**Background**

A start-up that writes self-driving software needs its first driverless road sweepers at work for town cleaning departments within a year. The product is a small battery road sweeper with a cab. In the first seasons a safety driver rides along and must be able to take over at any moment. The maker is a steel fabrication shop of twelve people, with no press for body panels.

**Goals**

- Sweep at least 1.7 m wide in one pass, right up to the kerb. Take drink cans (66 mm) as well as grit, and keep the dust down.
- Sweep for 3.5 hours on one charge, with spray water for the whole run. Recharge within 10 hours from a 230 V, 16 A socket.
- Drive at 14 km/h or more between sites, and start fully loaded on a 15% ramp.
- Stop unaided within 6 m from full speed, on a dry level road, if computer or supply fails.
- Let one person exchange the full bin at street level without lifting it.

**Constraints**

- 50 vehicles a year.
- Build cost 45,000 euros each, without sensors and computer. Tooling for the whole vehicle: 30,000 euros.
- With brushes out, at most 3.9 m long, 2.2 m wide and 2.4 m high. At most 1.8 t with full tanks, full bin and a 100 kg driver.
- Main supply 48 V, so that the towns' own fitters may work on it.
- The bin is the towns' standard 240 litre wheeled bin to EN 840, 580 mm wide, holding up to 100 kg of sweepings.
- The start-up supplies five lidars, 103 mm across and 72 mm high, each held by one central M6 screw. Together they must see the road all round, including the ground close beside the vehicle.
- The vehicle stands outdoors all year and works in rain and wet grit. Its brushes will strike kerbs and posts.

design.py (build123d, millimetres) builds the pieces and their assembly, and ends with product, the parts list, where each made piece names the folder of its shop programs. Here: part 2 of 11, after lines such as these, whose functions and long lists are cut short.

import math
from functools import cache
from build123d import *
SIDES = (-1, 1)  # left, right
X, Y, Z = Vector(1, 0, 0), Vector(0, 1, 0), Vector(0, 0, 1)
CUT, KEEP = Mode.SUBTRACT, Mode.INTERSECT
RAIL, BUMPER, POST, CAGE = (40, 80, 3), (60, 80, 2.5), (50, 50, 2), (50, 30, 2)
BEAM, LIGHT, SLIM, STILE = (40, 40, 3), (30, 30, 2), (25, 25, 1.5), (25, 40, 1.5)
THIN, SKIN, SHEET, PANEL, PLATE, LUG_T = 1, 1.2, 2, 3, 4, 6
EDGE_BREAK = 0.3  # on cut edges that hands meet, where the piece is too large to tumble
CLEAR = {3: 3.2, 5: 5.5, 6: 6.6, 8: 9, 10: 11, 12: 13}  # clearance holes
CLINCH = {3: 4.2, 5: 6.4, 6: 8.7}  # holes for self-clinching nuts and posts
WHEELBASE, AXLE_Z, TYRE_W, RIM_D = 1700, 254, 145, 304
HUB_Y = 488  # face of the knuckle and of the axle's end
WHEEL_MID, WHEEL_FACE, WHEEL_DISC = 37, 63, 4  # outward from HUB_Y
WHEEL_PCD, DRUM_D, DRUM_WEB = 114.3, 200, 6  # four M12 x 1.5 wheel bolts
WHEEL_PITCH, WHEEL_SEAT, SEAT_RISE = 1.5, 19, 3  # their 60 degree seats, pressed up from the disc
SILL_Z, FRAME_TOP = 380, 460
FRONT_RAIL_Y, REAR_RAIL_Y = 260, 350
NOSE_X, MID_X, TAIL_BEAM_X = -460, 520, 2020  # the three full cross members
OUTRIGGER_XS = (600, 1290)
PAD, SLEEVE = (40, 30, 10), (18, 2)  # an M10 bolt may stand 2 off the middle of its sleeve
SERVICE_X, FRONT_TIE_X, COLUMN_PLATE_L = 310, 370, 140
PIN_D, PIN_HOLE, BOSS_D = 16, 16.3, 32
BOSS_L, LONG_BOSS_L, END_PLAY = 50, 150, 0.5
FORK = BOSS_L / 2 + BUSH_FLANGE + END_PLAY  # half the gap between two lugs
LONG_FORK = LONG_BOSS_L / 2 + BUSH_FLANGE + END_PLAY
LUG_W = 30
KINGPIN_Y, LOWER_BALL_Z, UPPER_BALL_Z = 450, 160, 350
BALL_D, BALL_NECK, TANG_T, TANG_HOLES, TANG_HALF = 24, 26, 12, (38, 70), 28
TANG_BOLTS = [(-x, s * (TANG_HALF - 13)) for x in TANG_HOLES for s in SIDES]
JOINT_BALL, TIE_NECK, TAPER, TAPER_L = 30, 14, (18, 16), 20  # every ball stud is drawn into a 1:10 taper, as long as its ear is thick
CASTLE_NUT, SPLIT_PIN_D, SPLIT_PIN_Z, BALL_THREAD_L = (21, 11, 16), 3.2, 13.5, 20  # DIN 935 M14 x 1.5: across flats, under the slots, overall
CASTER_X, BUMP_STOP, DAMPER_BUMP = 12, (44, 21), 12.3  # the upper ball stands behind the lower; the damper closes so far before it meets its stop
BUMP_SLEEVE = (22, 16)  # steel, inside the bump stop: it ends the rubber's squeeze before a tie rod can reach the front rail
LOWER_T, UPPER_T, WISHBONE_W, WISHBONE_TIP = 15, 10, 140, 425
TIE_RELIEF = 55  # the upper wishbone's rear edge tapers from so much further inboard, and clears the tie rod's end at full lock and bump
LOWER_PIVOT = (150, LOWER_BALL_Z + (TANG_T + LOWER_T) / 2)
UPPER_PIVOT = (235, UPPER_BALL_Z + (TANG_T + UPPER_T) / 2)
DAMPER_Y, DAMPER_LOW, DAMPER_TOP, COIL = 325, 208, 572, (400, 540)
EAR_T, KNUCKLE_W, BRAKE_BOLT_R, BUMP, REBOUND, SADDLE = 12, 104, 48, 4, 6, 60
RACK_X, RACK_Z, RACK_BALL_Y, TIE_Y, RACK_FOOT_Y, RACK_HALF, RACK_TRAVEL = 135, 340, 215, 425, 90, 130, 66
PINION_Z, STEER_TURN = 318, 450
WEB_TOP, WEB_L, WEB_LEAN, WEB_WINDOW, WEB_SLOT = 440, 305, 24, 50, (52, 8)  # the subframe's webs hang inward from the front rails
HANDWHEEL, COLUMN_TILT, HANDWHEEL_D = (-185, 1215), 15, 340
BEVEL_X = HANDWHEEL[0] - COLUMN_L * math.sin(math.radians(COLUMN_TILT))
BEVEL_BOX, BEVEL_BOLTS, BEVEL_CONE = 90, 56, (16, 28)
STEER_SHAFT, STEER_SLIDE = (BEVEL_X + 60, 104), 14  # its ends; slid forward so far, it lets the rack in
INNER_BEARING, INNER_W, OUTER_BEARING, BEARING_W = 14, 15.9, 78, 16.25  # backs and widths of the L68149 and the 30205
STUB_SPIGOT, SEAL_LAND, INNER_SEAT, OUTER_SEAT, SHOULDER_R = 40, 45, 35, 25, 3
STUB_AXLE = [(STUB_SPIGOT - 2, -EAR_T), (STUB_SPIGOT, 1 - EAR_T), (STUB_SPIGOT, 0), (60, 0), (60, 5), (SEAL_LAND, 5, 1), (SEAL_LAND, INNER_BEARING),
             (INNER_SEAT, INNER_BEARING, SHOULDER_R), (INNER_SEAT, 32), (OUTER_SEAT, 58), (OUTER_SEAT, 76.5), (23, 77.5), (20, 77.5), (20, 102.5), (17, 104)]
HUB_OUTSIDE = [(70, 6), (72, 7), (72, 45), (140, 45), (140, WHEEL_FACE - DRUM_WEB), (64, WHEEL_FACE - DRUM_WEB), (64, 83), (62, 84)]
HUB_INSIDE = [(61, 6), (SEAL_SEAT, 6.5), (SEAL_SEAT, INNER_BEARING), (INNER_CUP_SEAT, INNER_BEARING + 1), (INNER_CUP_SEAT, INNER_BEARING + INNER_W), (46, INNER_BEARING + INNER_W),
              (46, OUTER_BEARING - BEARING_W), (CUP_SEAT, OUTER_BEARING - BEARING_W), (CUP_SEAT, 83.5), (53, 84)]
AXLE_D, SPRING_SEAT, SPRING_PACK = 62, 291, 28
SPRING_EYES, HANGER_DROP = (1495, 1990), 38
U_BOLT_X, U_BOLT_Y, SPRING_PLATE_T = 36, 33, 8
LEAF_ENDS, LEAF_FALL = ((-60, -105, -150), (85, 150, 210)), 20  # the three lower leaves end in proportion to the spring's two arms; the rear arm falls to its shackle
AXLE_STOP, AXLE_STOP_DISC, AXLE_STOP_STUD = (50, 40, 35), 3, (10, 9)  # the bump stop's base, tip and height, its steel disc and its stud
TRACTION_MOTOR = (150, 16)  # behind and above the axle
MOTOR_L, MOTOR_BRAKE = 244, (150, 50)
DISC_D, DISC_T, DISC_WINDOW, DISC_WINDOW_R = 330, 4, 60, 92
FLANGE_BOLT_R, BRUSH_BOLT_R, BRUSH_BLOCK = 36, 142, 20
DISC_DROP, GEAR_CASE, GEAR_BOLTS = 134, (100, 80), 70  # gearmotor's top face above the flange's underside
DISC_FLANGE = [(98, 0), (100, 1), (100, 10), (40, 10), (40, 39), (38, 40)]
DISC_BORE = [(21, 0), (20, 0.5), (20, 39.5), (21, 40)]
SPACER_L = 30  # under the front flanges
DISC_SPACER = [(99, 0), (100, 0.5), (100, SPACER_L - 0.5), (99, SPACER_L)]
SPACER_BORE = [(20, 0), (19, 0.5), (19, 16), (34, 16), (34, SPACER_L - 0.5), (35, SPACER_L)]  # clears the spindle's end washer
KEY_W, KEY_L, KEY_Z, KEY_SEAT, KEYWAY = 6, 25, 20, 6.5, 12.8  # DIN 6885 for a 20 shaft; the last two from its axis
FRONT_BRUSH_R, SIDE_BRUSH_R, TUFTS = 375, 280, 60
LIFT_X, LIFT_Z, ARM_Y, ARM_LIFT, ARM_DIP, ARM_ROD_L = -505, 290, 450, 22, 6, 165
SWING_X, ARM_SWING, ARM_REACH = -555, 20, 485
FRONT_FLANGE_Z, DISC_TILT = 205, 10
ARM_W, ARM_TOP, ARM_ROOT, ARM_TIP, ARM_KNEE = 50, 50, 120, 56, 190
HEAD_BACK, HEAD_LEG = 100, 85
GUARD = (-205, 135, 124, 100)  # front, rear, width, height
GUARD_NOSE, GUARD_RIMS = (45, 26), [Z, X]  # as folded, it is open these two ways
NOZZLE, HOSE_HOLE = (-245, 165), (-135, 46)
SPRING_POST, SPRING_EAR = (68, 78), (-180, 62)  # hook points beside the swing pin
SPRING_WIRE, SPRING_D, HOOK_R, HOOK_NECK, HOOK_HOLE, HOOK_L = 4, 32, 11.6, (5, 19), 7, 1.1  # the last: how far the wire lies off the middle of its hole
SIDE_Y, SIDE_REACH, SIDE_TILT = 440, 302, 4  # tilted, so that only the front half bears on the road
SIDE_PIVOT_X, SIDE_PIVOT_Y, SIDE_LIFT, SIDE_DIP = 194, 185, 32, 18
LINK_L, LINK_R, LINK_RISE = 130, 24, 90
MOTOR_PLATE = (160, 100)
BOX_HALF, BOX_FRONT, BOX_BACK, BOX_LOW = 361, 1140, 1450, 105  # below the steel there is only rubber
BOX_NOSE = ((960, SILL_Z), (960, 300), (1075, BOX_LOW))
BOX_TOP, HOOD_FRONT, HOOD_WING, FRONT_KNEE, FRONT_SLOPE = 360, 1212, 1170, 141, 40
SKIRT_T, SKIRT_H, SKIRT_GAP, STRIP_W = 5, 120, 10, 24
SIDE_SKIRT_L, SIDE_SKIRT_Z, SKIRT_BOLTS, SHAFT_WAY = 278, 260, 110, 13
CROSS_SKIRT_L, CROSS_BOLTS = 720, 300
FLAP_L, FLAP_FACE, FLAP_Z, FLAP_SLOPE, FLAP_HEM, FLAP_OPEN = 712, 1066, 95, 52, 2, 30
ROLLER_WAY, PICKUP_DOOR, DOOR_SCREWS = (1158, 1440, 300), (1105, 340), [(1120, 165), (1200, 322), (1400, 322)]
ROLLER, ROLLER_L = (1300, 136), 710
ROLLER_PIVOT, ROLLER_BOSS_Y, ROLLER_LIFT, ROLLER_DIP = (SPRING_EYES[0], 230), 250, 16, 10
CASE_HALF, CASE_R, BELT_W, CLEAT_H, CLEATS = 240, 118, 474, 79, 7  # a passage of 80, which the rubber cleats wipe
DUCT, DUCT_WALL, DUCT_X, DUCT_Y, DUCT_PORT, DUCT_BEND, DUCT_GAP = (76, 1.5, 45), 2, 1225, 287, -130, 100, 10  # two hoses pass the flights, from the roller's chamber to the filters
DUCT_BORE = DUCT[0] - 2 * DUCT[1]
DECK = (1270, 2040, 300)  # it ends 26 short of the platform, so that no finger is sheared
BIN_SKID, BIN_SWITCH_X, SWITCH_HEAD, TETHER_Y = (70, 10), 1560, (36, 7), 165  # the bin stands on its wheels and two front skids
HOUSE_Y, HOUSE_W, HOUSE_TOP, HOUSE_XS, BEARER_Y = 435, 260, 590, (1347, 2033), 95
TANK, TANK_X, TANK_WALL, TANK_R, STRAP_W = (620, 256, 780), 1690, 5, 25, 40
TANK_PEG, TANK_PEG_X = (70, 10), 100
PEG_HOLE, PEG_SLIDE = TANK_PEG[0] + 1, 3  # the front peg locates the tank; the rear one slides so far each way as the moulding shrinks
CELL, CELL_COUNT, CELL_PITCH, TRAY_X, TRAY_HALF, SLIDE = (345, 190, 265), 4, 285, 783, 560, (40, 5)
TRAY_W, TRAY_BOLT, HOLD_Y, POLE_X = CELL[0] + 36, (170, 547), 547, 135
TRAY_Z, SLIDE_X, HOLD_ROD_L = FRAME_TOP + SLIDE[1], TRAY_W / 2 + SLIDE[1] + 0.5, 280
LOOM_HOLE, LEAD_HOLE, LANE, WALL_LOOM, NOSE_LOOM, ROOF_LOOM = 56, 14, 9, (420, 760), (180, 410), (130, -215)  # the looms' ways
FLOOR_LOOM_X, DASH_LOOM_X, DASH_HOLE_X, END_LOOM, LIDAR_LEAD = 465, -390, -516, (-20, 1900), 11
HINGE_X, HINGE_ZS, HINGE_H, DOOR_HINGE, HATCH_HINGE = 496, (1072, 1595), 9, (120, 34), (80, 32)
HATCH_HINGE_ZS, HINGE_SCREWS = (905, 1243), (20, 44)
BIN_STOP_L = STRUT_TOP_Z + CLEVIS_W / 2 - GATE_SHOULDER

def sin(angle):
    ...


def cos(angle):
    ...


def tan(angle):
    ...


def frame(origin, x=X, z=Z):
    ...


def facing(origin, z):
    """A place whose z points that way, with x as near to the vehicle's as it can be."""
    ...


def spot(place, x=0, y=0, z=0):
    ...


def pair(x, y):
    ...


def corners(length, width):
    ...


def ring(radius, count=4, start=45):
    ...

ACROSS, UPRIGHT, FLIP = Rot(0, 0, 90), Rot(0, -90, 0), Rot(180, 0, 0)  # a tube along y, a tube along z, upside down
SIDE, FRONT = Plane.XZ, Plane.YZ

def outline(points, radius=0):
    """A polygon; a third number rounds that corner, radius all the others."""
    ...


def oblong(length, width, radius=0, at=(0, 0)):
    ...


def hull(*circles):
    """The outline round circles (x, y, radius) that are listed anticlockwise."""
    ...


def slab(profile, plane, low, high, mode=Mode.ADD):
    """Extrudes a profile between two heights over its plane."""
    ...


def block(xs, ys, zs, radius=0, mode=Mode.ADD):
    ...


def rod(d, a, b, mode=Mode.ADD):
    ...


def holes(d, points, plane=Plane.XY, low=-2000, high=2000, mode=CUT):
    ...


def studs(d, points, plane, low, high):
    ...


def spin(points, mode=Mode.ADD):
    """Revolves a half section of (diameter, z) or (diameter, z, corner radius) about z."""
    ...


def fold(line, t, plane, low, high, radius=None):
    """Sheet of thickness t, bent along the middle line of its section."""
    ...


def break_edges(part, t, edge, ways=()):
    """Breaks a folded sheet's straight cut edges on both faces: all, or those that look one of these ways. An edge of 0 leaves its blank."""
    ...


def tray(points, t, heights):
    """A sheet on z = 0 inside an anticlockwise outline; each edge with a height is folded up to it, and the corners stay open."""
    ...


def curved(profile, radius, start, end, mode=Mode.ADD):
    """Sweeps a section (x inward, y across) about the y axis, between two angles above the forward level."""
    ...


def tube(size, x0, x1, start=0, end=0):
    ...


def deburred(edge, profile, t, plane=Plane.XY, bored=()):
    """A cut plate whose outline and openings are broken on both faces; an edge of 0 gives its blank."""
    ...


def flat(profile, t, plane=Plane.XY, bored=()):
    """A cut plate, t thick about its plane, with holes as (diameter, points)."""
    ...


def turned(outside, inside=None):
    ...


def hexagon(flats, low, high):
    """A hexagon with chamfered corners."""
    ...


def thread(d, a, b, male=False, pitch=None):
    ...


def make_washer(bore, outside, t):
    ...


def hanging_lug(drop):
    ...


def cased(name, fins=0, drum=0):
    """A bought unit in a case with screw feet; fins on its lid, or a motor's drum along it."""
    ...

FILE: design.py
def make_column_plate():
    """Backs the cab's floor under the steering column and the pedals."""
    shape = oblong(COLUMN_PLATE_L, 2 * FRONT_RAIL_Y - RAIL[0], 8, (NOSE_X + (RAIL[0] + COLUMN_PLATE_L) / 2, 0))
    return flat(shape, LUG_T, bored=[(CLEAR[8], column_bolts() + pedal_bolts()), (40, [(COLUMN_FOOT_X, 0)]), (LOOM_HOLE + 10, [(DASH_LOOM_X, -NOSE_LOOM[0])])])


def make_bin_deck(edge=EDGE_BREAK):
    """Its folded edges guide the bin."""
    side = DECK[2] - PANEL / 2
    with BuildPart() as part:
        fold([(-side, 40), (-side, PANEL / 2), (side, PANEL / 2), (side, 40)], PANEL, FRONT, *DECK[:2])
        break_edges(part, PANEL, edge)
        holes(CLEAR[8], [(BIN_SWITCH_X, 0)])
    return part.part


@cache
def make_bin_stop():
    """One lies ahead of the bin. The other stands in the gate, and lays the folded platform's ramp flat as the gate shuts."""
    return tube(SLIM, -BIN_STOP_L / 2, BIN_STOP_L / 2)


@cache
def make_tank_bearer():
    return tube(LIGHT, HOUSE_XS[0] + 2 * PANEL + 0.5, HOUSE_XS[1] - 2 * PANEL - 0.5)


def strap_bolts():
    return [(TANK_X + s * (TANK[0] / 2 + 16), 0) for s in SIDES]


@cache
def make_wheel_house():
    low, top = FRAME_TOP + PANEL / 2, HOUSE_TOP - PANEL / 2
    with BuildPart() as part:
        fold([(OUTRIGGER_XS[1] - 10, low), (HOUSE_XS[0], low), (HOUSE_XS[0], top), (HOUSE_XS[1], top), (HOUSE_XS[1], FRAME_TOP)], PANEL, SIDE, -HOUSE_W / 2, HOUSE_W / 2)
        holes(CLEAR[6], strap_bolts())
        with BuildSketch(Plane.XY.offset(HOUSE_TOP)):
            with Locations((TANK_X - TANK_PEG_X, 0)):
                Circle(PEG_HOLE / 2)
            with Locations((TANK_X + TANK_PEG_X, 0)):
                SlotOverall(PEG_HOLE + 2 * PEG_SLIDE, PEG_HOLE)
        extrude(amount=-PANEL, mode=CUT)
    return part.part


def slide_section():
    return outline([(0, 0), (SLIDE[0], 0), (SLIDE[0], SLIDE[1]), (SLIDE[1], SLIDE[1]), (SLIDE[1], SLIDE[0]), (0, SLIDE[0])])


def slide_holes():
    return [(s * TRAY_BOLT[1], SLIDE_X - TRAY_BOLT[0]) for s in SIDES]


@cache
def make_battery_slide():
    """The pack slides in on these before the body goes on; in service its blocks are lifted out singly, through the hatches."""
    with BuildPart() as part:
        slab(slide_section(), FRONT, -TRAY_HALF, TRAY_HALF)
        holes(CLEAR[8], slide_holes())
    return part.part


# ---------------------------------------------------------------- front suspension and steering
@cache
def make_bulkhead(edge=EDGE_BREAK):
    inner, outer = FRONT_RAIL_Y - RAIL[0] / 2, FRONT_RAIL_Y + 15
    half = [(LOWER_PIVOT[0] + 25, LOWER_PIVOT[1] - 24, 15), (outer, UPPER_PIVOT[1] - 25, 15), (outer, SILL_Z), (inner, SILL_Z), (inner, FRAME_TOP - 10)]
    pins = [(s * y, z) for s in SIDES for y, z in (LOWER_PIVOT, UPPER_PIVOT)]
    return deburred(edge, outline(half + [(-y, *rest) for y, *rest in half[::-1]]), LUG_T, FRONT, [(PIN_HOLE, pins), (56, [(0, PINION_Z)]), (90, [(0, 215)]), (LOOM_HOLE, pair(*NOSE_LOOM)), (CLEAR[10], [(s * RACK_FOOT_Y, RACK_Z) for s in SIDES])])


@cache
def make_subframe_web():
    """Boxes the two bulkheads, and carries the braking force from the lower wishbone's pivot up into the rail."""
    with BuildSketch() as shape:
        Rectangle(2 * LONG_FORK, WEB_L, align=(Align.CENTER, Align.MAX))
        with Locations(*pair(FORK + LUG_T / 2, 0)):  # slots for the damper towers' legs
            SlotOverall(2 * WEB_SLOT[0], WEB_SLOT[1], rotation=90, mode=CUT)
    return flat(shape.sketch, LUG_T, SIDE, [(WEB_WINDOW, [(0, -WEB_L / 2)])])


@cache
def make_damper_tower():
    """Its legs straddle the front rail."""
    inner, outer = (FRONT_RAIL_Y + s * (RAIL[0] / 2 + 0.1) for s in SIDES)
    low, neck = FRAME_TOP - SADDLE, COIL[1] + 10
    saddle = [(inner - 18, low, 6), (inner, low), (inner, FRAME_TOP), (outer, FRAME_TOP), (outer, low), (outer + 14, low, 6)]
    head = [(outer + 14, neck, 8), (DAMPER_Y + 20, neck, 12), (DAMPER_Y + 20, DAMPER_TOP + 22, 12), (inner - 18, DAMPER_TOP + 22, 30)]
    return flat(outline(saddle + head), LUG_T, FRONT, [(PIN_HOLE, [(DAMPER_Y, DAMPER_TOP)])])


@cache
def make_damper_lug():
    drop = LOWER_PIVOT[1] + LOWER_T / 2 - DAMPER_LOW
    return flat(outline([(-28, drop), (28, drop), (16, 18, 12), (-16, 18, 12)]), LUG_T, FRONT, [(PIN_HOLE, [(0, 0)])])


def wishbone(pivot, t, window=(), back=0, relief=0):
    rear, front = ([(WISHBONE_W / 2, pivot[0] + BOSS_D / 2), (WISHBONE_W / 2 - 12 * (not window), DAMPER_Y + 20 - inboard, 40)] for inboard in (relief, 0))
    tip = [(back - s * TANG_HALF, WISHBONE_TIP, 8) for s in SIDES]
    return flat(outline(rear + tip + [(-x, *rest) for x, *rest in front[::-1]]), t, bored=[(CLEAR[10], [(back + v, KINGPIN_Y + u) for u, v in TANG_BOLTS]), *window])


@cache
def make_lower_wishbone():
    return wishbone(LOWER_PIVOT, LOWER_T)


@cache
def make_upper_wishbone():
    return wishbone(UPPER_PIVOT, UPPER_T, [(80, [(0, DAMPER_Y)])], CASTER_X, TIE_RELIEF)


def socket(ball=BALL_D, neck=TIE_NECK):
    """The cup of a ball joint about the origin, open toward +z."""
    r = ball / 2
    spin([(0, -r - 5), (ball + 6, -r - 5), (ball + 16, 2 - r), (ball + 16, 6), (ball + 10, r - 3), (0, r - 3)])
    Sphere(r + 0.05, mode=CUT)
    spin([(0, 0), (neck + 2, 0), (neck + 12, 12), (0, 12)], CUT)


TAPER_END = BALL_NECK + TAPER_L  # from the ball to the face that the nut bears on
BALL_THREAD = [thread(14, (0, 0, TAPER_END - 2), (0, 0, TAPER_END + BALL_THREAD_L), True)]


def ball_stud(ball=BALL_D, neck=TIE_NECK):
    """Its taper ends 2 short of the nut, which so draws it tight."""
    (large, small), tip = TAPER, TAPER_END + BALL_THREAD_L
    flare = [(neck, BALL_NECK - 10), (large, BALL_NECK - 3)] * (neck < large)
    with BuildPart() as part:
        Sphere(ball / 2)
        spin([(0, 0), (neck, 0), *flare, (large, BALL_NECK), (small + 0.2, TAPER_END - 2), (14, TAPER_END - 2), (14, tip - 1), (12, tip), (0, tip)])
        holes(SPLIT_PIN_D, [(0, TAPER_END + SPLIT_PIN_Z)], SIDE)
    return part.part


@cache
def make_castle_nut():
    flats, body, height = CASTLE_NUT
    with BuildPart() as part:
        add(hexagon(flats, 0, body))
        studs(flats - 2, [(0, 0)], Plane.XY, body, height)
        with Locations((0, 0, height)), PolarLocations(0, 3):
            Box(3.5, flats, 2 * (height - body), mode=CUT)
        holes(14, [(0, 0)])
    return part.part


@cache
def make_split_pin():
    # Along y; its legs are drawn before they are spread
    with BuildPart() as part:
        rod(SPLIT_PIN_D, (0, -11, 0), (0, 14, 0))
        studs(5.8, [(0, -12.5)], Plane.XY, -1.7, 1.7)
        holes(2.6, [(0, -12.7)])
    return part.part


def tapered(profile, points, side):
    """An ear of the knuckle with a ball stud's seat at each point, wide toward that side of z."""
    seat = turned([(d, side * k * TAPER_L / 2) for d, k in zip(TAPER, (1, -1))][::-side])
    with BuildPart() as part:
        slab(profile, Plane.XY, -TAPER_L / 2, TAPER_L / 2)
        with Locations(*points):
            add(seat, mode=CUT)
    return part.part


@cache
def make_ball_joint_housing():
    with BuildPart() as part:
        block((-TANG_HOLES[1] - 12, -24), (-TANG_HALF, TANG_HALF), (-TANG_T / 2, TANG_T / 2), 10)
        block((-30, -14), (-16, 16), (-TANG_T / 2, TANG_T / 2))
        socket(JOINT_BALL, TAPER[0])
        holes(10, TANG_BOLTS)
    return part.part


@cache
def make_ball_joint_stud():
    return ball_stud(JOINT_BALL, TAPER[0])


def damper_eye(z):
    rod(30, (0, END_PLAY - FORK, z), (0, FORK - END_PLAY, z))
    holes(PIN_D, [(0, z)], SIDE)


@cache
def make_damper_tube():
    seat, top = COIL[0] - DAMPER_LOW, COIL[1] - BUMP_STOP[1] - DAMPER_BUMP - DAMPER_LOW
    with BuildPart() as part:
        spin([(0, 12), (26, 12), (40, 24), (40, seat - 4), (76, seat - 4), (76, seat), (46, seat), (46, top), (14.2, top), (14.2, 60), (0, 60)])
        damper_eye(0)
    return part.part


@cache
def make_damper_rod():
    """The upper eye is the origin."""
    seat, (d, length) = COIL[1] - DAMPER_TOP, BUMP_SLEEVE
    with BuildPart() as part:
        spin([(0, -12), (22, -12), (22, seat + 4), (76, seat + 4), (76, seat), (d, seat), (d, seat - length), (14, seat - length), (14, -260), (0, -260)])
        damper_eye(0)
    return part.part


@cache
def make_bump_stop():
    return make_washer(BUMP_SLEEVE[0], *BUMP_STOP)


@cache
def make_damper_spring():
    return make_washer(50, 72, COIL[1] - COIL[0])


@cache
def make_knuckle_web():
    return flat(oblong(KNUCKLE_W, UPPER_BALL_Z - LOWER_BALL_Z - 2 * BALL_NECK + 22, 10), EAR_T, bored=[(STUB_SPIGOT + 0.3, [(0, 0)]), (10, ring(BRAKE_BOLT_R))])


@cache
def make_knuckle_ear():
    root = HUB_Y - EAR_T - KINGPIN_Y
    return tapered(outline([(-40, root), (-18, -20, 16), (18, -20, 16), (40, root)]), [(0, 0)], -1)


ARM_SEATS = [(CASTER_X, 0), (RACK_X, TIE_Y - KINGPIN_Y)]


def steering_arm(s):
    root, eye = HUB_Y - EAR_T - KINGPIN_Y, TIE_Y - KINGPIN_Y
    points = [(-40, root), (-18, -20, 16), (60, -20, 60), (RACK_X + 16, eye - 24, 14), (RACK_X + 24, eye + 16, 14), (70, 12, 40), (42, root)]
    return tapered(outline(points), ARM_SEATS, s)


def make_steering_arm():
    return steering_arm(-1)


def make_right_steering_arm():
    return steering_arm(1)


@cache
def make_stub_axle():
    """Preheated, and welded to the web round its collar and its spigot. The knuckle is then quenched and tempered as one, and its seats are ground."""
    return turned(STUB_AXLE)


@cache
def make_front_hub():
    with BuildPart() as part:
        spin(HUB_OUTSIDE + HUB_INSIDE[::-1])
        holes(12, ring(WHEEL_PCD / 2))
    return part.part


@cache
def make_bearing_cup():
    return turned([(51, 0), (52, 0.5), (52, 13)], [(41.5, 0), (48, 13)])


@cache
def make_bearing_cone():
    return turned([(38, 1.25), (42.4, 2), (47.65, 12.5), (38, 14), (38, BEARING_W)], [(25, 1.25), (25, BEARING_W)])


@cache
def make_inner_cup():
    return turned([(58, 0), (59.13, 0.5), (59.13, 12)], [(50, 0), (56, 12)])


@cache
def make_inner_cone():
    """Its bore's wide corner clears the stub axle's fillet."""
    return turned([(45, 0), (50.3, 0.8), (55.65, 11.5), (45, 13), (45, INNER_W)], [(INNER_SEAT, 0), (INNER_SEAT, INNER_W - 3.5), (INNER_SEAT + 7, INNER_W)])


@cache
def make_hub_seal():
    return turned([(60, 0), (60, 7)], [(SEAL_LAND, 0), (SEAL_LAND, 2), (55, 2), (55, 7)])


@cache
def make_hub_cap():
    # Its thin skirt is sold 0.25 over the bore and springs in; it is drawn as fitted
    return spun([(52, -6), (52, 0), (56, 0), (56, 1.5), (50, 1.5), (46, 26, 5), (0, 28), (0, 26.5), (43.5, 24.6, 4), (47.5, 0), (49.5, -6)])


def spun(points):
    with BuildPart() as part:
        spin(points)
    return part.part


@cache
def make_brake_drum():
    with BuildPart() as part:
        spin([(64.2, WHEEL_FACE), (DRUM_D - 10, WHEEL_FACE, 3), (DRUM_D, 50), (DRUM_D, 7), (180, 7), (180, WHEEL_FACE - DRUM_WEB), (64.2, WHEEL_FACE - DRUM_WEB)])
        holes(CLEAR[12], ring(WHEEL_PCD / 2))
    return part.part


def brake_shoes(plane):
    """Back plate, two shoes and the wheel cylinder, outward from the plane."""
    studs(DRUM_D + 4, [(0, 0)], plane, 0, 4)
    with BuildSketch() as shoes:
        Circle(89.5)
        Circle(76, mode=CUT)
        Rectangle(50, 200, mode=CUT)
    slab(shoes.sketch, plane, 0, 42)
    slab(oblong(64, 24, 6, (0, 66)), plane, 0, 30)


@cache
def make_front_brake():
    with BuildPart() as part:
        brake_shoes(Plane.XY)
        holes(72, [(0, 0)])
        holes(CLEAR[10], ring(BRAKE_BOLT_R))
    return part.part


@cache
def make_rim():
    inner, outer, face = WHEEL_MID - 51, WHEEL_MID + 51, WHEEL_FACE + WHEEL_DISC
    with BuildPart() as part:
        spin([(RIM_D + 26, inner - 8), (RIM_D + 26, inner), (RIM_D, inner), (RIM_D, inner + 22), (RIM_D - 30, inner + 32), (RIM_D - 30, outer - 32), (RIM_D, outer - 22), (RIM_D, outer), (RIM_D + 26, outer), (RIM_D + 26, outer + 8, 3),
              (RIM_D + 14, outer + 8), (RIM_D - 7, outer + 2, 4), (RIM_D - 7, outer - 19), (RIM_D - 37, outer - 29), (RIM_D - 37, inner + 29), (RIM_D - 7, inner + 19), (RIM_D - 7, inner - 3)])
        spin([(64.1, WHEEL_FACE), (64.1, face + 6), (72, face + 6), (78, face), (150, face, 10), (180, face + 14, 10), (210, face + 14, 12), (RIM_D - 34, outer - 34), (RIM_D - 34, outer - 40), (208, face + 10, 8), (182, face + 10, 8), (152, WHEEL_FACE, 10)])
        studs(WHEEL_SEAT + 7, ring(WHEEL_PCD / 2), Plane.XY, face, face + SEAT_RISE)
        with BuildSketch(Plane.XY.offset(face)):
            with PolarLocations(57, 4):
                SlotOverall(32, 16)
        extrude(amount=3, taper=30)
        rod(8, (0, 10 - RIM_D / 2, outer - 24), (0, 22 - RIM_D / 2, outer + 2))  # the valve
        holes(CLEAR[12], ring(WHEEL_PCD / 2))
        with Locations(*[(x, y, face + SEAT_RISE) for x, y in ring(WHEEL_PCD / 2)]):
            Cone(6, WHEEL_SEAT / 2, (WHEEL_SEAT / 2 - 6) / tan(30), align=(Align.CENTER, Align.CENTER, Align.MAX), mode=CUT)
        with BuildSketch(Plane.XY.offset(40)):
            with PolarLocations(116, 8):
                SlotOverall(36, 13, rotation=90)
        extrude(amount=60, mode=CUT)
    return part.part


@cache
def make_tyre():
    d, half = 2 * AXLE_Z, TYRE_W / 2
    wall = [(RIM_D, 36), (RIM_D, 51), (RIM_D + 27, 51), (RIM_D + 32, 61), (d - 105, half + 3, 70), (d - 1, half - 9, 20), (d, 36), (d - 12, 35), (d - 12, 30), (d, 29), (d, 14), (d - 12, 13), (d - 12, 8), (d, 7)]
    liner = [(d - 34, 52, 14), (d - 110, half - 8, 40), (RIM_D + 34, 42)]
    both = lambda points, s: [(p[0], WHEEL_MID + s * p[1], *p[2:]) for p in points]
    with BuildPart() as part:
        spin(both(wall, 1) + both(wall, -1)[::-1] + both(liner, -1)[::-1] + both(liner, 1))
        with PolarLocations(AXLE_Z, 36), Locations((0, 0, WHEEL_MID - half + 10), (0, 0, WHEEL_MID + half - 10)):
            Box(14, 7, 40, mode=CUT)
    return part.part


def make_rack_housing():
    foot, drop = LONG_FORK + LUG_T - RACK_X, PINION_Z - RACK_Z
    with BuildPart() as part:
        rod(46, (0, -RACK_HALF, 0), (0, RACK_HALF, 0))
        rod(44, (STEER_SHAFT[1] + 2 - RACK_X, 0, drop), (30, 0, drop))
        studs(30, [(s * RACK_FOOT_Y, 0) for s in SIDES], FRONT, foot, 0)
        holes(10, [(s * RACK_FOOT_Y, 0) for s in SIDES], FRONT, foot, foot + 24)
        holes(24.2, [(0, 0)], SIDE)
        holes(18.2, [(0, drop)], FRONT, foot, 22)
        holes(26, [(0, drop)], FRONT, -14.2, 14.2)
    return part.part


@cache
def make_rack_boot():
    folds = [(62 if k % 2 else 52, 10 * k) for k in range(1, 12)]
    return spun([(46, -12), (50, -12), (50, 0), *folds, (50, 120), (46, 120), *[(d - 4, z) for d, z in folds[::-1]], (46, 0)])


def make_rack():
    with BuildPart() as part:
        rod(24, (0, 24 - RACK_BALL_Y, 0), (0, RACK_BALL_Y - 24, 0))
        block((-20, 20), (-RACK_TRAVEL - 20, RACK_TRAVEL + 20), (-20, -10), mode=CUT)  # the toothed flat
        rod(13, (0, -RACK_BALL_Y, 0), (0, RACK_BALL_Y, 0))
        with Locations(*[(0, s * RACK_BALL_Y, 0) for s in SIDES]):
            Sphere(BALL_D / 2)
    return part.part


def make_pinion():
    with BuildPart() as part:
        rod(18, (STEER_SHAFT[1] - RACK_X, 0, 0), (20, 0, 0))
        rod(23.8, (-14, 0, 0), (14, 0, 0))
        square(12, FRONT, STEER_SHAFT[1] - RACK_X - 24, STEER_SHAFT[1] - RACK_X)
    return part.part


def square(size, plane, low, high, mode=Mode.ADD):
    """A square drive end, or its socket."""
    slab(oblong(size, size), plane, low, high, mode)


@cache
def make_tie_rod():
    """From the rack's ball at the origin along x; the outer cup opens downward."""
    end = Vector(TIE_Y - RACK_BALL_Y, 0, UPPER_BALL_Z - RACK_Z)
    with BuildPart() as cup:
        socket()
    with BuildPart() as part:
        rod(33, end.normalized() * -7, end.normalized() * 24)
        rod(14, end.normalized() * 20, end - end.normalized() * 16)
        rod(22, end * 0.68, end - end.normalized() * 16)
        add(Pos(end) * FLIP * cup.part)
        Sphere(BALL_D / 2 + 0.05, mode=CUT)
    return part.part


@cache
def make_tie_rod_stud():
    return ball_stud()


STEER_SCREWS = [frame((x, 0, 0), Y, X) for x in (STEER_SHAFT[0] + 12, STEER_SHAFT[1] - 12)]


def cardan(place):
    """A universal joint in a shaft along z: two yokes and their cross. It runs straight, and is drawn stiff"""
    with BuildPart() as yokes:
        Cylinder(16, 56)
        for s, turn in zip(SIDES, (0, 90)):
            with Locations(Pos(0, 0, s * 5) * Rot(0, 0, turn)), Locations(*pair(16, 0)):
                Box(10, 32, 28, mode=CUT)
        for axis in (X, Y):
            rod(12, axis * -14, axis * 14)
    add(place * yokes.part)


def make_steering_shaft():
    """Its two universal joints and sliding spline take up what the welded frame is out of line."""
    with BuildPart() as part:
        for x in (STEER_SHAFT[0] + 76, STEER_SHAFT[1] - 76):
            cardan(facing((x, 0, 0), X))
        rod(28, (STEER_SHAFT[0] + 100, 0, 0), (sum(STEER_SHAFT) / 2, 0, 0))
        rod(20, (STEER_SHAFT[0], 0, 0), (STEER_SHAFT[1], 0, 0))
        for end, inward in zip(STEER_SHAFT, (1, -1)):
            rod(34, (end, 0, 0), (end + inward * 50, 0, 0))
            square(12, FRONT, *sorted((end, end + inward * (26 + STEER_SLIDE))), CUT)
        for place in STEER_SCREWS:
            rod(6, spot(place), spot(place, 20), CUT)
    return part.part

def make_bevel_box():
    half, up = BEVEL_BOX / 2, Vector(sin(COLUMN_TILT), 0, cos(COLUMN_TILT))
    with BuildPart() as part:
        slab(oblong(BEVEL_BOX, 84, 10), FRONT, -half, half)
        for axis, bore in ((up, 26.2), (X, 18.2)):
            rod(bore, axis * 10, axis * 70, CUT)
            rod(46, axis * 10, axis * (BEVEL_CONE[1] + 0.2), CUT)
        holes(8, corners(BEVEL_BOLTS, BEVEL_BOLTS), FRONT, -half, 16 - half)
    return part.part


def bevel_cone(axis):
    """A bevel gear, drawn to its pitch cone."""
    with Locations(facing(axis * BEVEL_CONE[0], axis)):
        Cone(*[z * tan(45 - COLUMN_TILT / 2) - 0.1 for z in BEVEL_CONE], BEVEL_CONE[1] - BEVEL_CONE[0], align=(Align.CENTER, Align.CENTER, Align.MIN))


def make_bevel_input():
    with BuildPart() as part:
        bevel_cone(Z)
        rod(26, (0, 0, BEVEL_CONE[1]), (0, 0, 62))
        square(14, Plane.XY, 36, 62, CUT)
    return part.part


def make_bevel_output():
    end = STEER_SHAFT[0] - BEVEL_X
    with BuildPart() as part:
        bevel_cone(X)
        rod(18, (BEVEL_CONE[1], 0, 0), (end - STEER_SLIDE, 0, 0))
        square(12, FRONT, end - STEER_SLIDE, end + 24)
    return part.part


def make_bevel_plate():
    return flat(outline([(-45, SILL_Z - PINION_Z), (-45, -44, 8), (45, -44, 8), (45, SILL_Z - PINION_Z)]), LUG_T, FRONT, [(CLEAR[8], corners(BEVEL_BOLTS, BEVEL_BOLTS))])


# ---------------------------------------------------------------- rear axle
@cache
def make_spring_hanger():
    leg, base = FORK + LUG_T / 2, HANGER_DROP - LUG_T / 2
    with BuildPart() as part:
        fold([(-leg, -20), (-leg, base), (leg, base), (leg, -20)], LUG_T, FRONT, -24, 24, 8)
        holes(16.25, [(0, 0)], SIDE)
    return part.part


@cache
def make_leaf_spring():
    front, rear = (x - WHEELBASE for x in SPRING_EYES)
    eye, top, leaf = SILL_Z - HANGER_DROP, SPRING_SEAT + SPRING_PACK, SPRING_PACK / 4
    knee, tip = LEAF_ENDS[1][1], rear - 25
    ahead, behind = ([(x, SPRING_SEAT + leaf * j - LEAF_FALL * max(0, x - knee) / (tip - knee)) for k, x in enumerate(ends) for j in (k, k + 1)] for ends in LEAF_ENDS)
    with BuildPart() as part:
        slab(outline([*behind, (tip, top - LEAF_FALL - leaf), (tip, top - LEAF_FALL), (knee, top), (front + 60, top), (front + 8, eye - 12), (front + 2, eye - 17), *ahead[::-1]]), SIDE, -25, 25)
        slab(hull((tip, top - LEAF_FALL - 2, 14), (rear, eye, 14)), SIDE, -25, 25)
        studs(33, [(front, eye), (rear, eye)], SIDE, END_PLAY - FORK, FORK - END_PLAY)
        holes(PIN_D, [(front, eye), (rear, eye)], SIDE)
    return part.part


@cache
def make_spring_plate():
    return flat(oblong(2 * U_BOLT_X + 34, 2 * U_BOLT_Y + 34, 10), SPRING_PLATE_T, bored=[(CLEAR[10], corners(2 * U_BOLT_X, 2 * U_BOLT_Y))])


@cache
def make_axle_bump_stop():
    """A rubber cone on a steel disc, which hangs from z = 0 by its stud. It stiffens as the spring plate squeezes it."""
    (base, tip, height), (d, length) = AXLE_STOP, AXLE_STOP_STUD
    return turned([(tip, -height, 5), (base, -AXLE_STOP_DISC), (base, 0), (d, 0), (d, length - 0.6), (d - 1.2, length)])


@cache
def make_u_bolt():
    with BuildPart() as part:
        curved(disc(10), U_BOLT_X, 180, 360)
        studs(10, [(s * U_BOLT_X, 0) for s in SIDES], Plane.XY, 0, 89)
    return part.part


def disc(d):
    with BuildSketch() as sketch:
        Circle(d / 2)
    return sketch.sketch


def make_axle_housing():
    with BuildPart() as part:
        rod(AXLE_D, (0, -HUB_Y, 0), (0, HUB_Y, 0))
        slab(hull((0, 0, 98), (*TRACTION_MOTOR, 72)), SIDE, -110, 20)
        slab(hull((0, 0, 108), (*TRACTION_MOTOR, 82)), SIDE, -52, -38)
        for s in SIDES:
            block((-28, 28), (s * REAR_RAIL_Y - 25, s * REAR_RAIL_Y + 25), (0, SPRING_SEAT - AXLE_Z))
            brake_shoes(Plane(facing((0, s * HUB_Y, 0), s * Y)))
        holes(30.2, [(0, 0)], SIDE)
    return part.part


def make_traction_motor():
    with BuildPart() as part:
        spin([(0, 0), (140, 0), (164, 8), (164, 20), (144, 20), (144, 200), (160, 200), (160, MOTOR_L, 4), (0, MOTOR_L)])
        with PolarLocations(76, 20), Locations((0, 0, 110)):
            Box(14, 5, 160)
        block((60, 112), (-35, 35), (110, 190), 6)
    return part.part


def make_motor_brake():
    """Springs clamp the motor's shaft whenever its coil is dead; the lever frees it for towing."""
    d, length = MOTOR_BRAKE
    with BuildPart() as part:
        spin([(0, 0), (d, 0), (d, 8), (d - 8, 8), (d - 8, 18), (d, 18), (d, length, 5), (0, length)])
        rod(8, (d / 2 - 5, 0, length - 18), (d / 2 + 35, 0, length - 18))
    return part.part


@cache
def make_half_shaft():
    face = WHEEL_FACE - DRUM_WEB
    with BuildPart() as part:
        spin([(0, 50 - HUB_Y), (30, 50 - HUB_Y), (30, 36), (50, 45), (140, 45), (140, face), (64, face), (64, 84, 3), (44, 86), (42, 104, 5), (0, 104)])
        holes(12, ring(WHEEL_PCD / 2))
    return part.part


def make_brake_actuator():
    return cased("brake actuator", drum=80)


def make_parking_actuator():
    return cased("parking actuator", drum=56)


def make_water_pump():
    return cased("water pump", drum=70)


# ---------------------------------------------------------------- disc brushes
@cache
def make_disc_gearmotor():
    """The mounting face is z = 0, the motor lies toward -x."""
    side, deep = GEAR_CASE
    with BuildPart() as part:
        slab(oblong(side, side, 14), Plane.XY, -deep, 0)
        rod(78, (-side / 2, 0, -42), (-178, 0, -42))
        rod(84, (-side / 2, 0, -43), (-66, 0, -43))
        holes(25.2, [(0, 0)], low=-deep, high=-10)
        holes(8, corners(GEAR_BOLTS, GEAR_BOLTS), low=-18)
    return part.part


def key_outline():
    return hull((0, KEY_Z - (KEY_L - KEY_W) / 2, KEY_W / 2), (0, KEY_Z + (KEY_L - KEY_W) / 2, KEY_W / 2))


@cache
def make_disc_spindle():
    """Drawn from the flange's underside."""
    with BuildPart() as part:
        spin([(8, 1), (19, 1), (20, 1.5), (20, DISC_FLANGE[-1][1]), (25, DISC_FLANGE[-1][1]), (25, DISC_DROP - 10.2), (0, DISC_DROP - 10.2), (0, 23), (8, 23)])
        slab(key_outline(), FRONT, KEY_SEAT, 12, CUT)
    return part.part


@cache
def make_key():
    with BuildPart() as part:
        slab(key_outline(), FRONT, KEY_SEAT, KEY_SEAT + KEY_W)
    return part.part


@cache
def make_disc_spacer():
    with BuildPart() as part:
        spin(DISC_SPACER + SPACER_BORE[::-1])
        holes(CLEAR[8], ring(FLANGE_BOLT_R))
    return part.part


@cache
def make_disc_flange():
    with BuildPart() as part:
        spin(DISC_FLANGE + DISC_BORE[::-1])
        block((0, KEYWAY), (-KEY_W / 2, KEY_W / 2), (0, DISC_FLANGE[-1][1]), mode=CUT)
        holes(8, ring(FLANGE_BOLT_R))
    return part.part


@cache
def make_end_washer():
    """Holds the flange up against the spindle's shoulder."""
    return flat(disc(30), LUG_T, bored=[(CLEAR[8], [(0, 0)])])


@cache
def make_brush_plate():
    return flat(disc(DISC_D), DISC_T, bored=[(34, [(0, 0)]), (DISC_WINDOW, ring(DISC_WINDOW_R, start=0)), (CLEAR[8], ring(FLANGE_BOLT_R) + ring(BRUSH_BOLT_R))])


def star(radius, count, depth):
    return [((radius - depth * (k % 2)) * cos(k * 180 / count), (radius - depth * (k % 2)) * sin(k * 180 / count)) for k in range(2 * count)]


def disc_brush(radius, height, bulge):
    """A moulded ring under z = 0 with its splayed tufts."""
    root = DISC_D / 2 - 2
    with BuildPart() as part:
        for share, reach in ((0, 0), (0.5, 0.5 + bulge), (1, 1)):
            with BuildSketch(Plane.XY.offset(10 - BRUSH_BLOCK - share * (height + 10 - BRUSH_BLOCK))):
                size = root + reach * (radius - root)
                Polygon(*star(size, TUFTS, 0.03 * size), align=None)
        loft(ruled=True)
        spin([(0, 0), (2 * root - 90, 0), (2 * root - 90, -BRUSH_BLOCK - 6), (2 * radius - 130, -height), (0, -height)], CUT)
        spin([(2 * root - 88, 0), (DISC_D, 0), (DISC_D, -BRUSH_BLOCK + 6), (2 * root - 88, -BRUSH_BLOCK)])
        holes(8, ring(BRUSH_BOLT_R), low=-15)
    return part.part


@cache
def make_front_brush():
    return disc_brush(FRONT_BRUSH_R, (FRONT_FLANGE_Z - 0.5 - FRONT_BRUSH_R * sin(DISC_TILT)) / cos(DISC_TILT) - SPACER_L - DISC_T, 0.1)


@cache
def make_side_brush():
    return disc_brush(SIDE_BRUSH_R, (SIDE_HEADS[0].position.Z - 0.5 - SIDE_BRUSH_R * sin(SIDE_TILT)) / cos(SIDE_TILT) - DISC_T, 0.04)


# ---------------------------------------------------------------- front arms
@cache
def make_lift_tube():
    return tube(BEAM, FRONT_RAIL_Y - BOSS_L / 2, ARM_Y + BOSS_L / 2)


SWING_BACK = LIFT_X - BOSS_D / 2 - SWING_X  # from the swing pin to the lift's boss


@cache
def make_swing_cheek():
    """The forearm's root plate meets the slanted nose at each end of its swing."""
    half, nose = ARM_W / 2, -BOSS_D / 2 / cos(ARM_SWING)
    flank = nose + half * tan(ARM_SWING)
    return flat(outline([(SWING_BACK, -half), (SWING_BACK, half), (flank, half), (nose, 0, 24), (flank, -half)]), LUG_T, bored=[(PIN_HOLE, [(0, 0)])])


@cache
def make_swing_web():
    return flat(oblong(ARM_W, 2 * FORK), PAD[2], FRONT)


@cache
def make_arm_root_plate():
    return flat(oblong(ARM_W, ARM_ROOT, 3), LUG_T, FRONT)


def head_place():
    """The flange's underside in the forearm's coordinates."""
    return Pos(-ARM_REACH, 0, FRONT_FLANGE_Z - LIFT_Z) * Rot(0, -DISC_TILT, 0)


FOREARM_ROOT, FOREARM_TOP, FOREARM_HALF = -BOSS_D / 2 - LUG_T, ARM_TOP - 3, ARM_W / 2 - 3


def forearm_tip(z):
    heel = spot(head_place(), HEAD_BACK)
    return heel.X - (z - heel.Z) * tan(DISC_TILT)


@cache
def make_forearm_side():
    """Two of these and the top make a tapered channel, open below, from the root plate to the head plate."""
    top, low, chin = FOREARM_TOP - PANEL, ARM_TOP - ARM_ROOT + 3, FOREARM_TOP - ARM_TIP
    return flat(outline([(FOREARM_ROOT, top), (FOREARM_ROOT, low), (-ARM_KNEE, low + 22, 30), (-ARM_KNEE - 25, low + 48, 20), (forearm_tip(chin), chin), (forearm_tip(top), top)]), PANEL, SIDE)


@cache
def make_forearm_top():
    tip = forearm_tip(FOREARM_TOP - PANEL)
    return flat(oblong(FOREARM_ROOT - tip, 2 * FOREARM_HALF, at=((FOREARM_ROOT + tip) / 2, 0)), PANEL)


@cache
def make_head_plate():
    top = DISC_DROP + LUG_T / 2
    with BuildPart() as part:
        fold([(-GEAR_CASE[0] / 2, top), (HEAD_BACK - LUG_T / 2, top), (HEAD_BACK - LUG_T / 2, top - HEAD_LEG - 8)], LUG_T, SIDE, -GEAR_CASE[0] / 2, GEAR_CASE[0] / 2)
        holes(CLEAR[8], corners(GEAR_BOLTS, GEAR_BOLTS))
    return part.part


def hook_plate(hook, root, xs):
    """A crooked lug that stands on y = root from xs[0] to xs[1]; the spring hooks in its head and pulls toward the side of xs[0]."""
    (x, y), back = hook, math.copysign(1, xs[1] - xs[0])
    near, far = (x + back * edge for edge in HOOK_NECK)
    with BuildPart() as part:
        slab(outline([(xs[0], root), (xs[1], root), (far, y - 25), (far, y), (near, y), (near, y - 19)]), Plane.XY, -LUG_T / 2, LUG_T / 2)
        slab(hull((x, y, HOOK_R), (x + back * (HOOK_NECK[1] - HOOK_R), y, HOOK_R)), Plane.XY, -LUG_T / 2, LUG_T / 2)
        holes(HOOK_HOLE, [hook])
    return part.part


@cache
def make_spring_post():
    return hook_plate(SPRING_POST, ARM_W / 2, (2, SWING_BACK))


@cache
def make_spring_ear():
    return hook_plate(SPRING_EAR, FOREARM_HALF, (SPRING_EAR[0] + 12, SPRING_EAR[0] - 12))


@cache
def make_forearm_tie():
    """Joins the two sides behind the spring's ear."""
    return flat(oblong(24, 2 * (FOREARM_HALF - PANEL)), LUG_T)


@cache
def make_swing_spring():
    return make_washer(SPRING_D - 2 * SPRING_WIRE, SPRING_D, swing_spring_length())


def swing_hooks(s):
    """Where the spring's ends lie, on the fork and on the forearm."""
    root = Pos(SWING_X, s * ARM_Y, LIFT_Z - FORK - LUG_T / 2)
    return spot(root, SPRING_POST[0], s * SPRING_POST[1]), spot(root * Rot(0, 0, -s * ARM_SWING), SPRING_EAR[0], s * SPRING_EAR[1])


def swing_spring_length():
    a, b = swing_hooks(1)
    return (b - a).length - 2 * HOOK_L


@cache
def make_drive_guard(edge=EDGE_BREAK):
    """Drawn upside down, as it is folded."""
    front, rear, width, height = GUARD
    half, (long, wide) = width / 2, GUARD_NOSE
    with BuildPart() as part:
        tray([(front + long, -half), (rear, -half), (rear, half), (front + long, half), (front, half - wide), (front, wide - half)], SKIN, [height, 0, height, height - 8, height - 8, height - 8])
        break_edges(part, SKIN, edge, GUARD_RIMS)
        holes(CLEAR[8], corners(GEAR_BOLTS, GEAR_BOLTS))
        holes(LEAD_HOLE, [(HOSE_HOLE[0], -HOSE_HOLE[1])])
    return part.part


@cache
def make_nozzle_stay():
    top = DISC_DROP + LUG_T + SKIN + PANEL / 2
    with BuildPart() as part:
        fold([(GUARD[0] + 50, top), (GUARD[0] + 15, top), (NOZZLE[0] - 18 * cos(30), top + (GUARD[0] + 15 - NOZZLE[0] + 18 * cos(30)) * tan(30))], PANEL, SIDE, -14, 14)
        holes(12.5, [(0, 0)], Plane(nozzle_place()), -10, 10)
    return part.part


def nozzle_place():
    """On the stay's top face; z points up and back, against the jet."""
    return Pos(NOZZLE[0], 0, DISC_DROP + LUG_T + SKIN + PANEL / 2 + (GUARD[0] + 15 - NOZZLE[0]) * tan(30)) * Rot(0, 30, 0) * Pos(0, 0, PANEL / 2)


@cache
def make_nozzle():
    with BuildPart() as part:
        add(hexagon(17, 0, 8))
        spin([(0, 24), (14, 24), (14, 0), (12, 0), (12, -20), (8, -26), (0, -26)])
        holes(2, [(0, 0)])
    return part.part


# ---------------------------------------------------------------- side discs
def make_side_cross_tube():
    return tube(BEAM, -SIDE_Y - 25, SIDE_Y + 25)


@cache
def make_side_link():
    """Rings a boss at each end."""
    return flat(hull((0, 0, LINK_R), (LINK_L, 0, LINK_R)), LUG_T, SIDE, [(BOSS_D + 0.2, [(0, 0), (LINK_L, 0)])])


def make_link_tie():
    """Makes one frame of the two lower links, and takes the push rod's pull."""
    return tube(LIGHT, LUG_T / 2 - SIDE_PIVOT_Y, SIDE_PIVOT_Y - LUG_T / 2)


@cache
def make_top_link_lug():
    return hanging_lug(SILL_Z - ROLLER_PIVOT[1] - LINK_RISE)


LINK_GAP = FRONT_TIE_X - BEAM[0] / 2 - SIDE_PIVOT_X - LINK_L  # from the links' rear pins to the cross tube


@cache
def make_side_lug():
    return hanging_lug(LINK_GAP)


@cache
def make_side_horn():
    """Stands on the cross tube and takes the top link."""
    half, foot = LUG_W / 2, BEAM[1] / 2 - LINK_RISE
    points = [(-half, half, half - 1), (-half, -half, 10), (LINK_GAP, foot - LUG_W), (LINK_GAP, foot), (LINK_GAP + LUG_W, foot), (half, half, 10)]
    return flat(outline(points), LUG_T, SIDE, [(PIN_HOLE, [(0, 0)])])


@cache
def make_side_arm():
    return tube(BEAM, 0, SIDE_REACH - GEAR_CASE[0] / 2 - 8, SIDE_TILT)


@cache
def make_side_motor_plate():
    half = GEAR_CASE[0] / 2
    return flat(outline([(half - MOTOR_PLATE[0], -14), (-half, -half), (half, -half), (half, half), (-half, half), (half - MOTOR_PLATE[0], 14)], 6), LUG_T, bored=[(CLEAR[8], corners(GEAR_BOLTS, GEAR_BOLTS))])


# ---------------------------------------------------------------- pickup
SKIRT_Z = SKIRT_GAP + SKIRT_H - STRIP_W / 2  # the clamp bolts
SIDE_SKIRT_X = sum(ROLLER_WAY[:2]) / 2
CHEEK_W = BOX_HALF - CASE_HALF - PANEL - 1
FLAP_X, FLAP_ROW = FLAP_FACE - HINGE_H, FLAP_Z - HINGE_SCREWS[0]


def row(pitch, z=0, x=0):
    return [(x + k * pitch, z) for k in (-1, 0, 1)]


def roller_at(angle):
    """The roller's centre when it is lifted by that angle."""
    return spot(Pos(ROLLER_PIVOT[0], 0, ROLLER_PIVOT[1]) * Rot(0, angle, 0), ROLLER[0] - ROLLER_PIVOT[0], 0, ROLLER[1] - ROLLER_PIVOT[1])


@cache
def make_pickup_side():
    """The roller slides out through its opening."""
    front, rear, top = ROLLER_WAY
    opening = [(front, BOX_LOW), (front, top, 30), (rear, top, 30), (rear, BOX_LOW)]
    return flat(outline([*BOX_NOSE, *opening, (BOX_BACK, BOX_LOW), (BOX_BACK, SILL_Z)]), PANEL, SIDE, [(CLINCH[6], DOOR_SCREWS)])


def shaft_way(radius):
    """What the roller's shaft sweeps between worn and lifted."""
    return hull(*[(roller_at(a).X, roller_at(a).Z, radius) for a in (-ROLLER_DIP, ROLLER_LIFT, (ROLLER_LIFT - ROLLER_DIP) / 2)])


@cache
def make_pickup_door():
    front, top = PICKUP_DOOR
    with BuildPart() as part:
        slab(outline([(front, BOX_LOW), (BOX_BACK, BOX_LOW), (BOX_BACK, top), (front, top)], 8), SIDE, -PANEL / 2, PANEL / 2)
        slab(shaft_way(SHAFT_WAY), SIDE, -5, 5, CUT)
        holes(CLEAR[6], DOOR_SCREWS, SIDE)
        holes(CLINCH[6], row(SKIRT_BOLTS, SIDE_SKIRT_Z, SIDE_SKIRT_X), SIDE)
    return part.part


def make_pickup_hood():
    """Roof and rear wall of the roller's chamber; the dust is drawn off through its two wings."""
    back = BOX_BACK - PANEL / 2
    with BuildPart() as part:
        fold([(HOOD_WING, BOX_TOP), (back, BOX_TOP), (back, BOX_LOW)], PANEL, SIDE, -BOX_HALF, BOX_HALF)
        block((HOOD_WING, HOOD_FRONT), (CHEEK_W - BOX_HALF, BOX_HALF - CHEEK_W), (BOX_TOP - PANEL, BOX_TOP + PANEL), mode=CUT)
        holes(DUCT_BORE, [(DUCT_X, s * DUCT_Y) for s in SIDES])
        holes(CLINCH[6], row(CROSS_BOLTS, SKIRT_Z), FRONT)
    return part.part
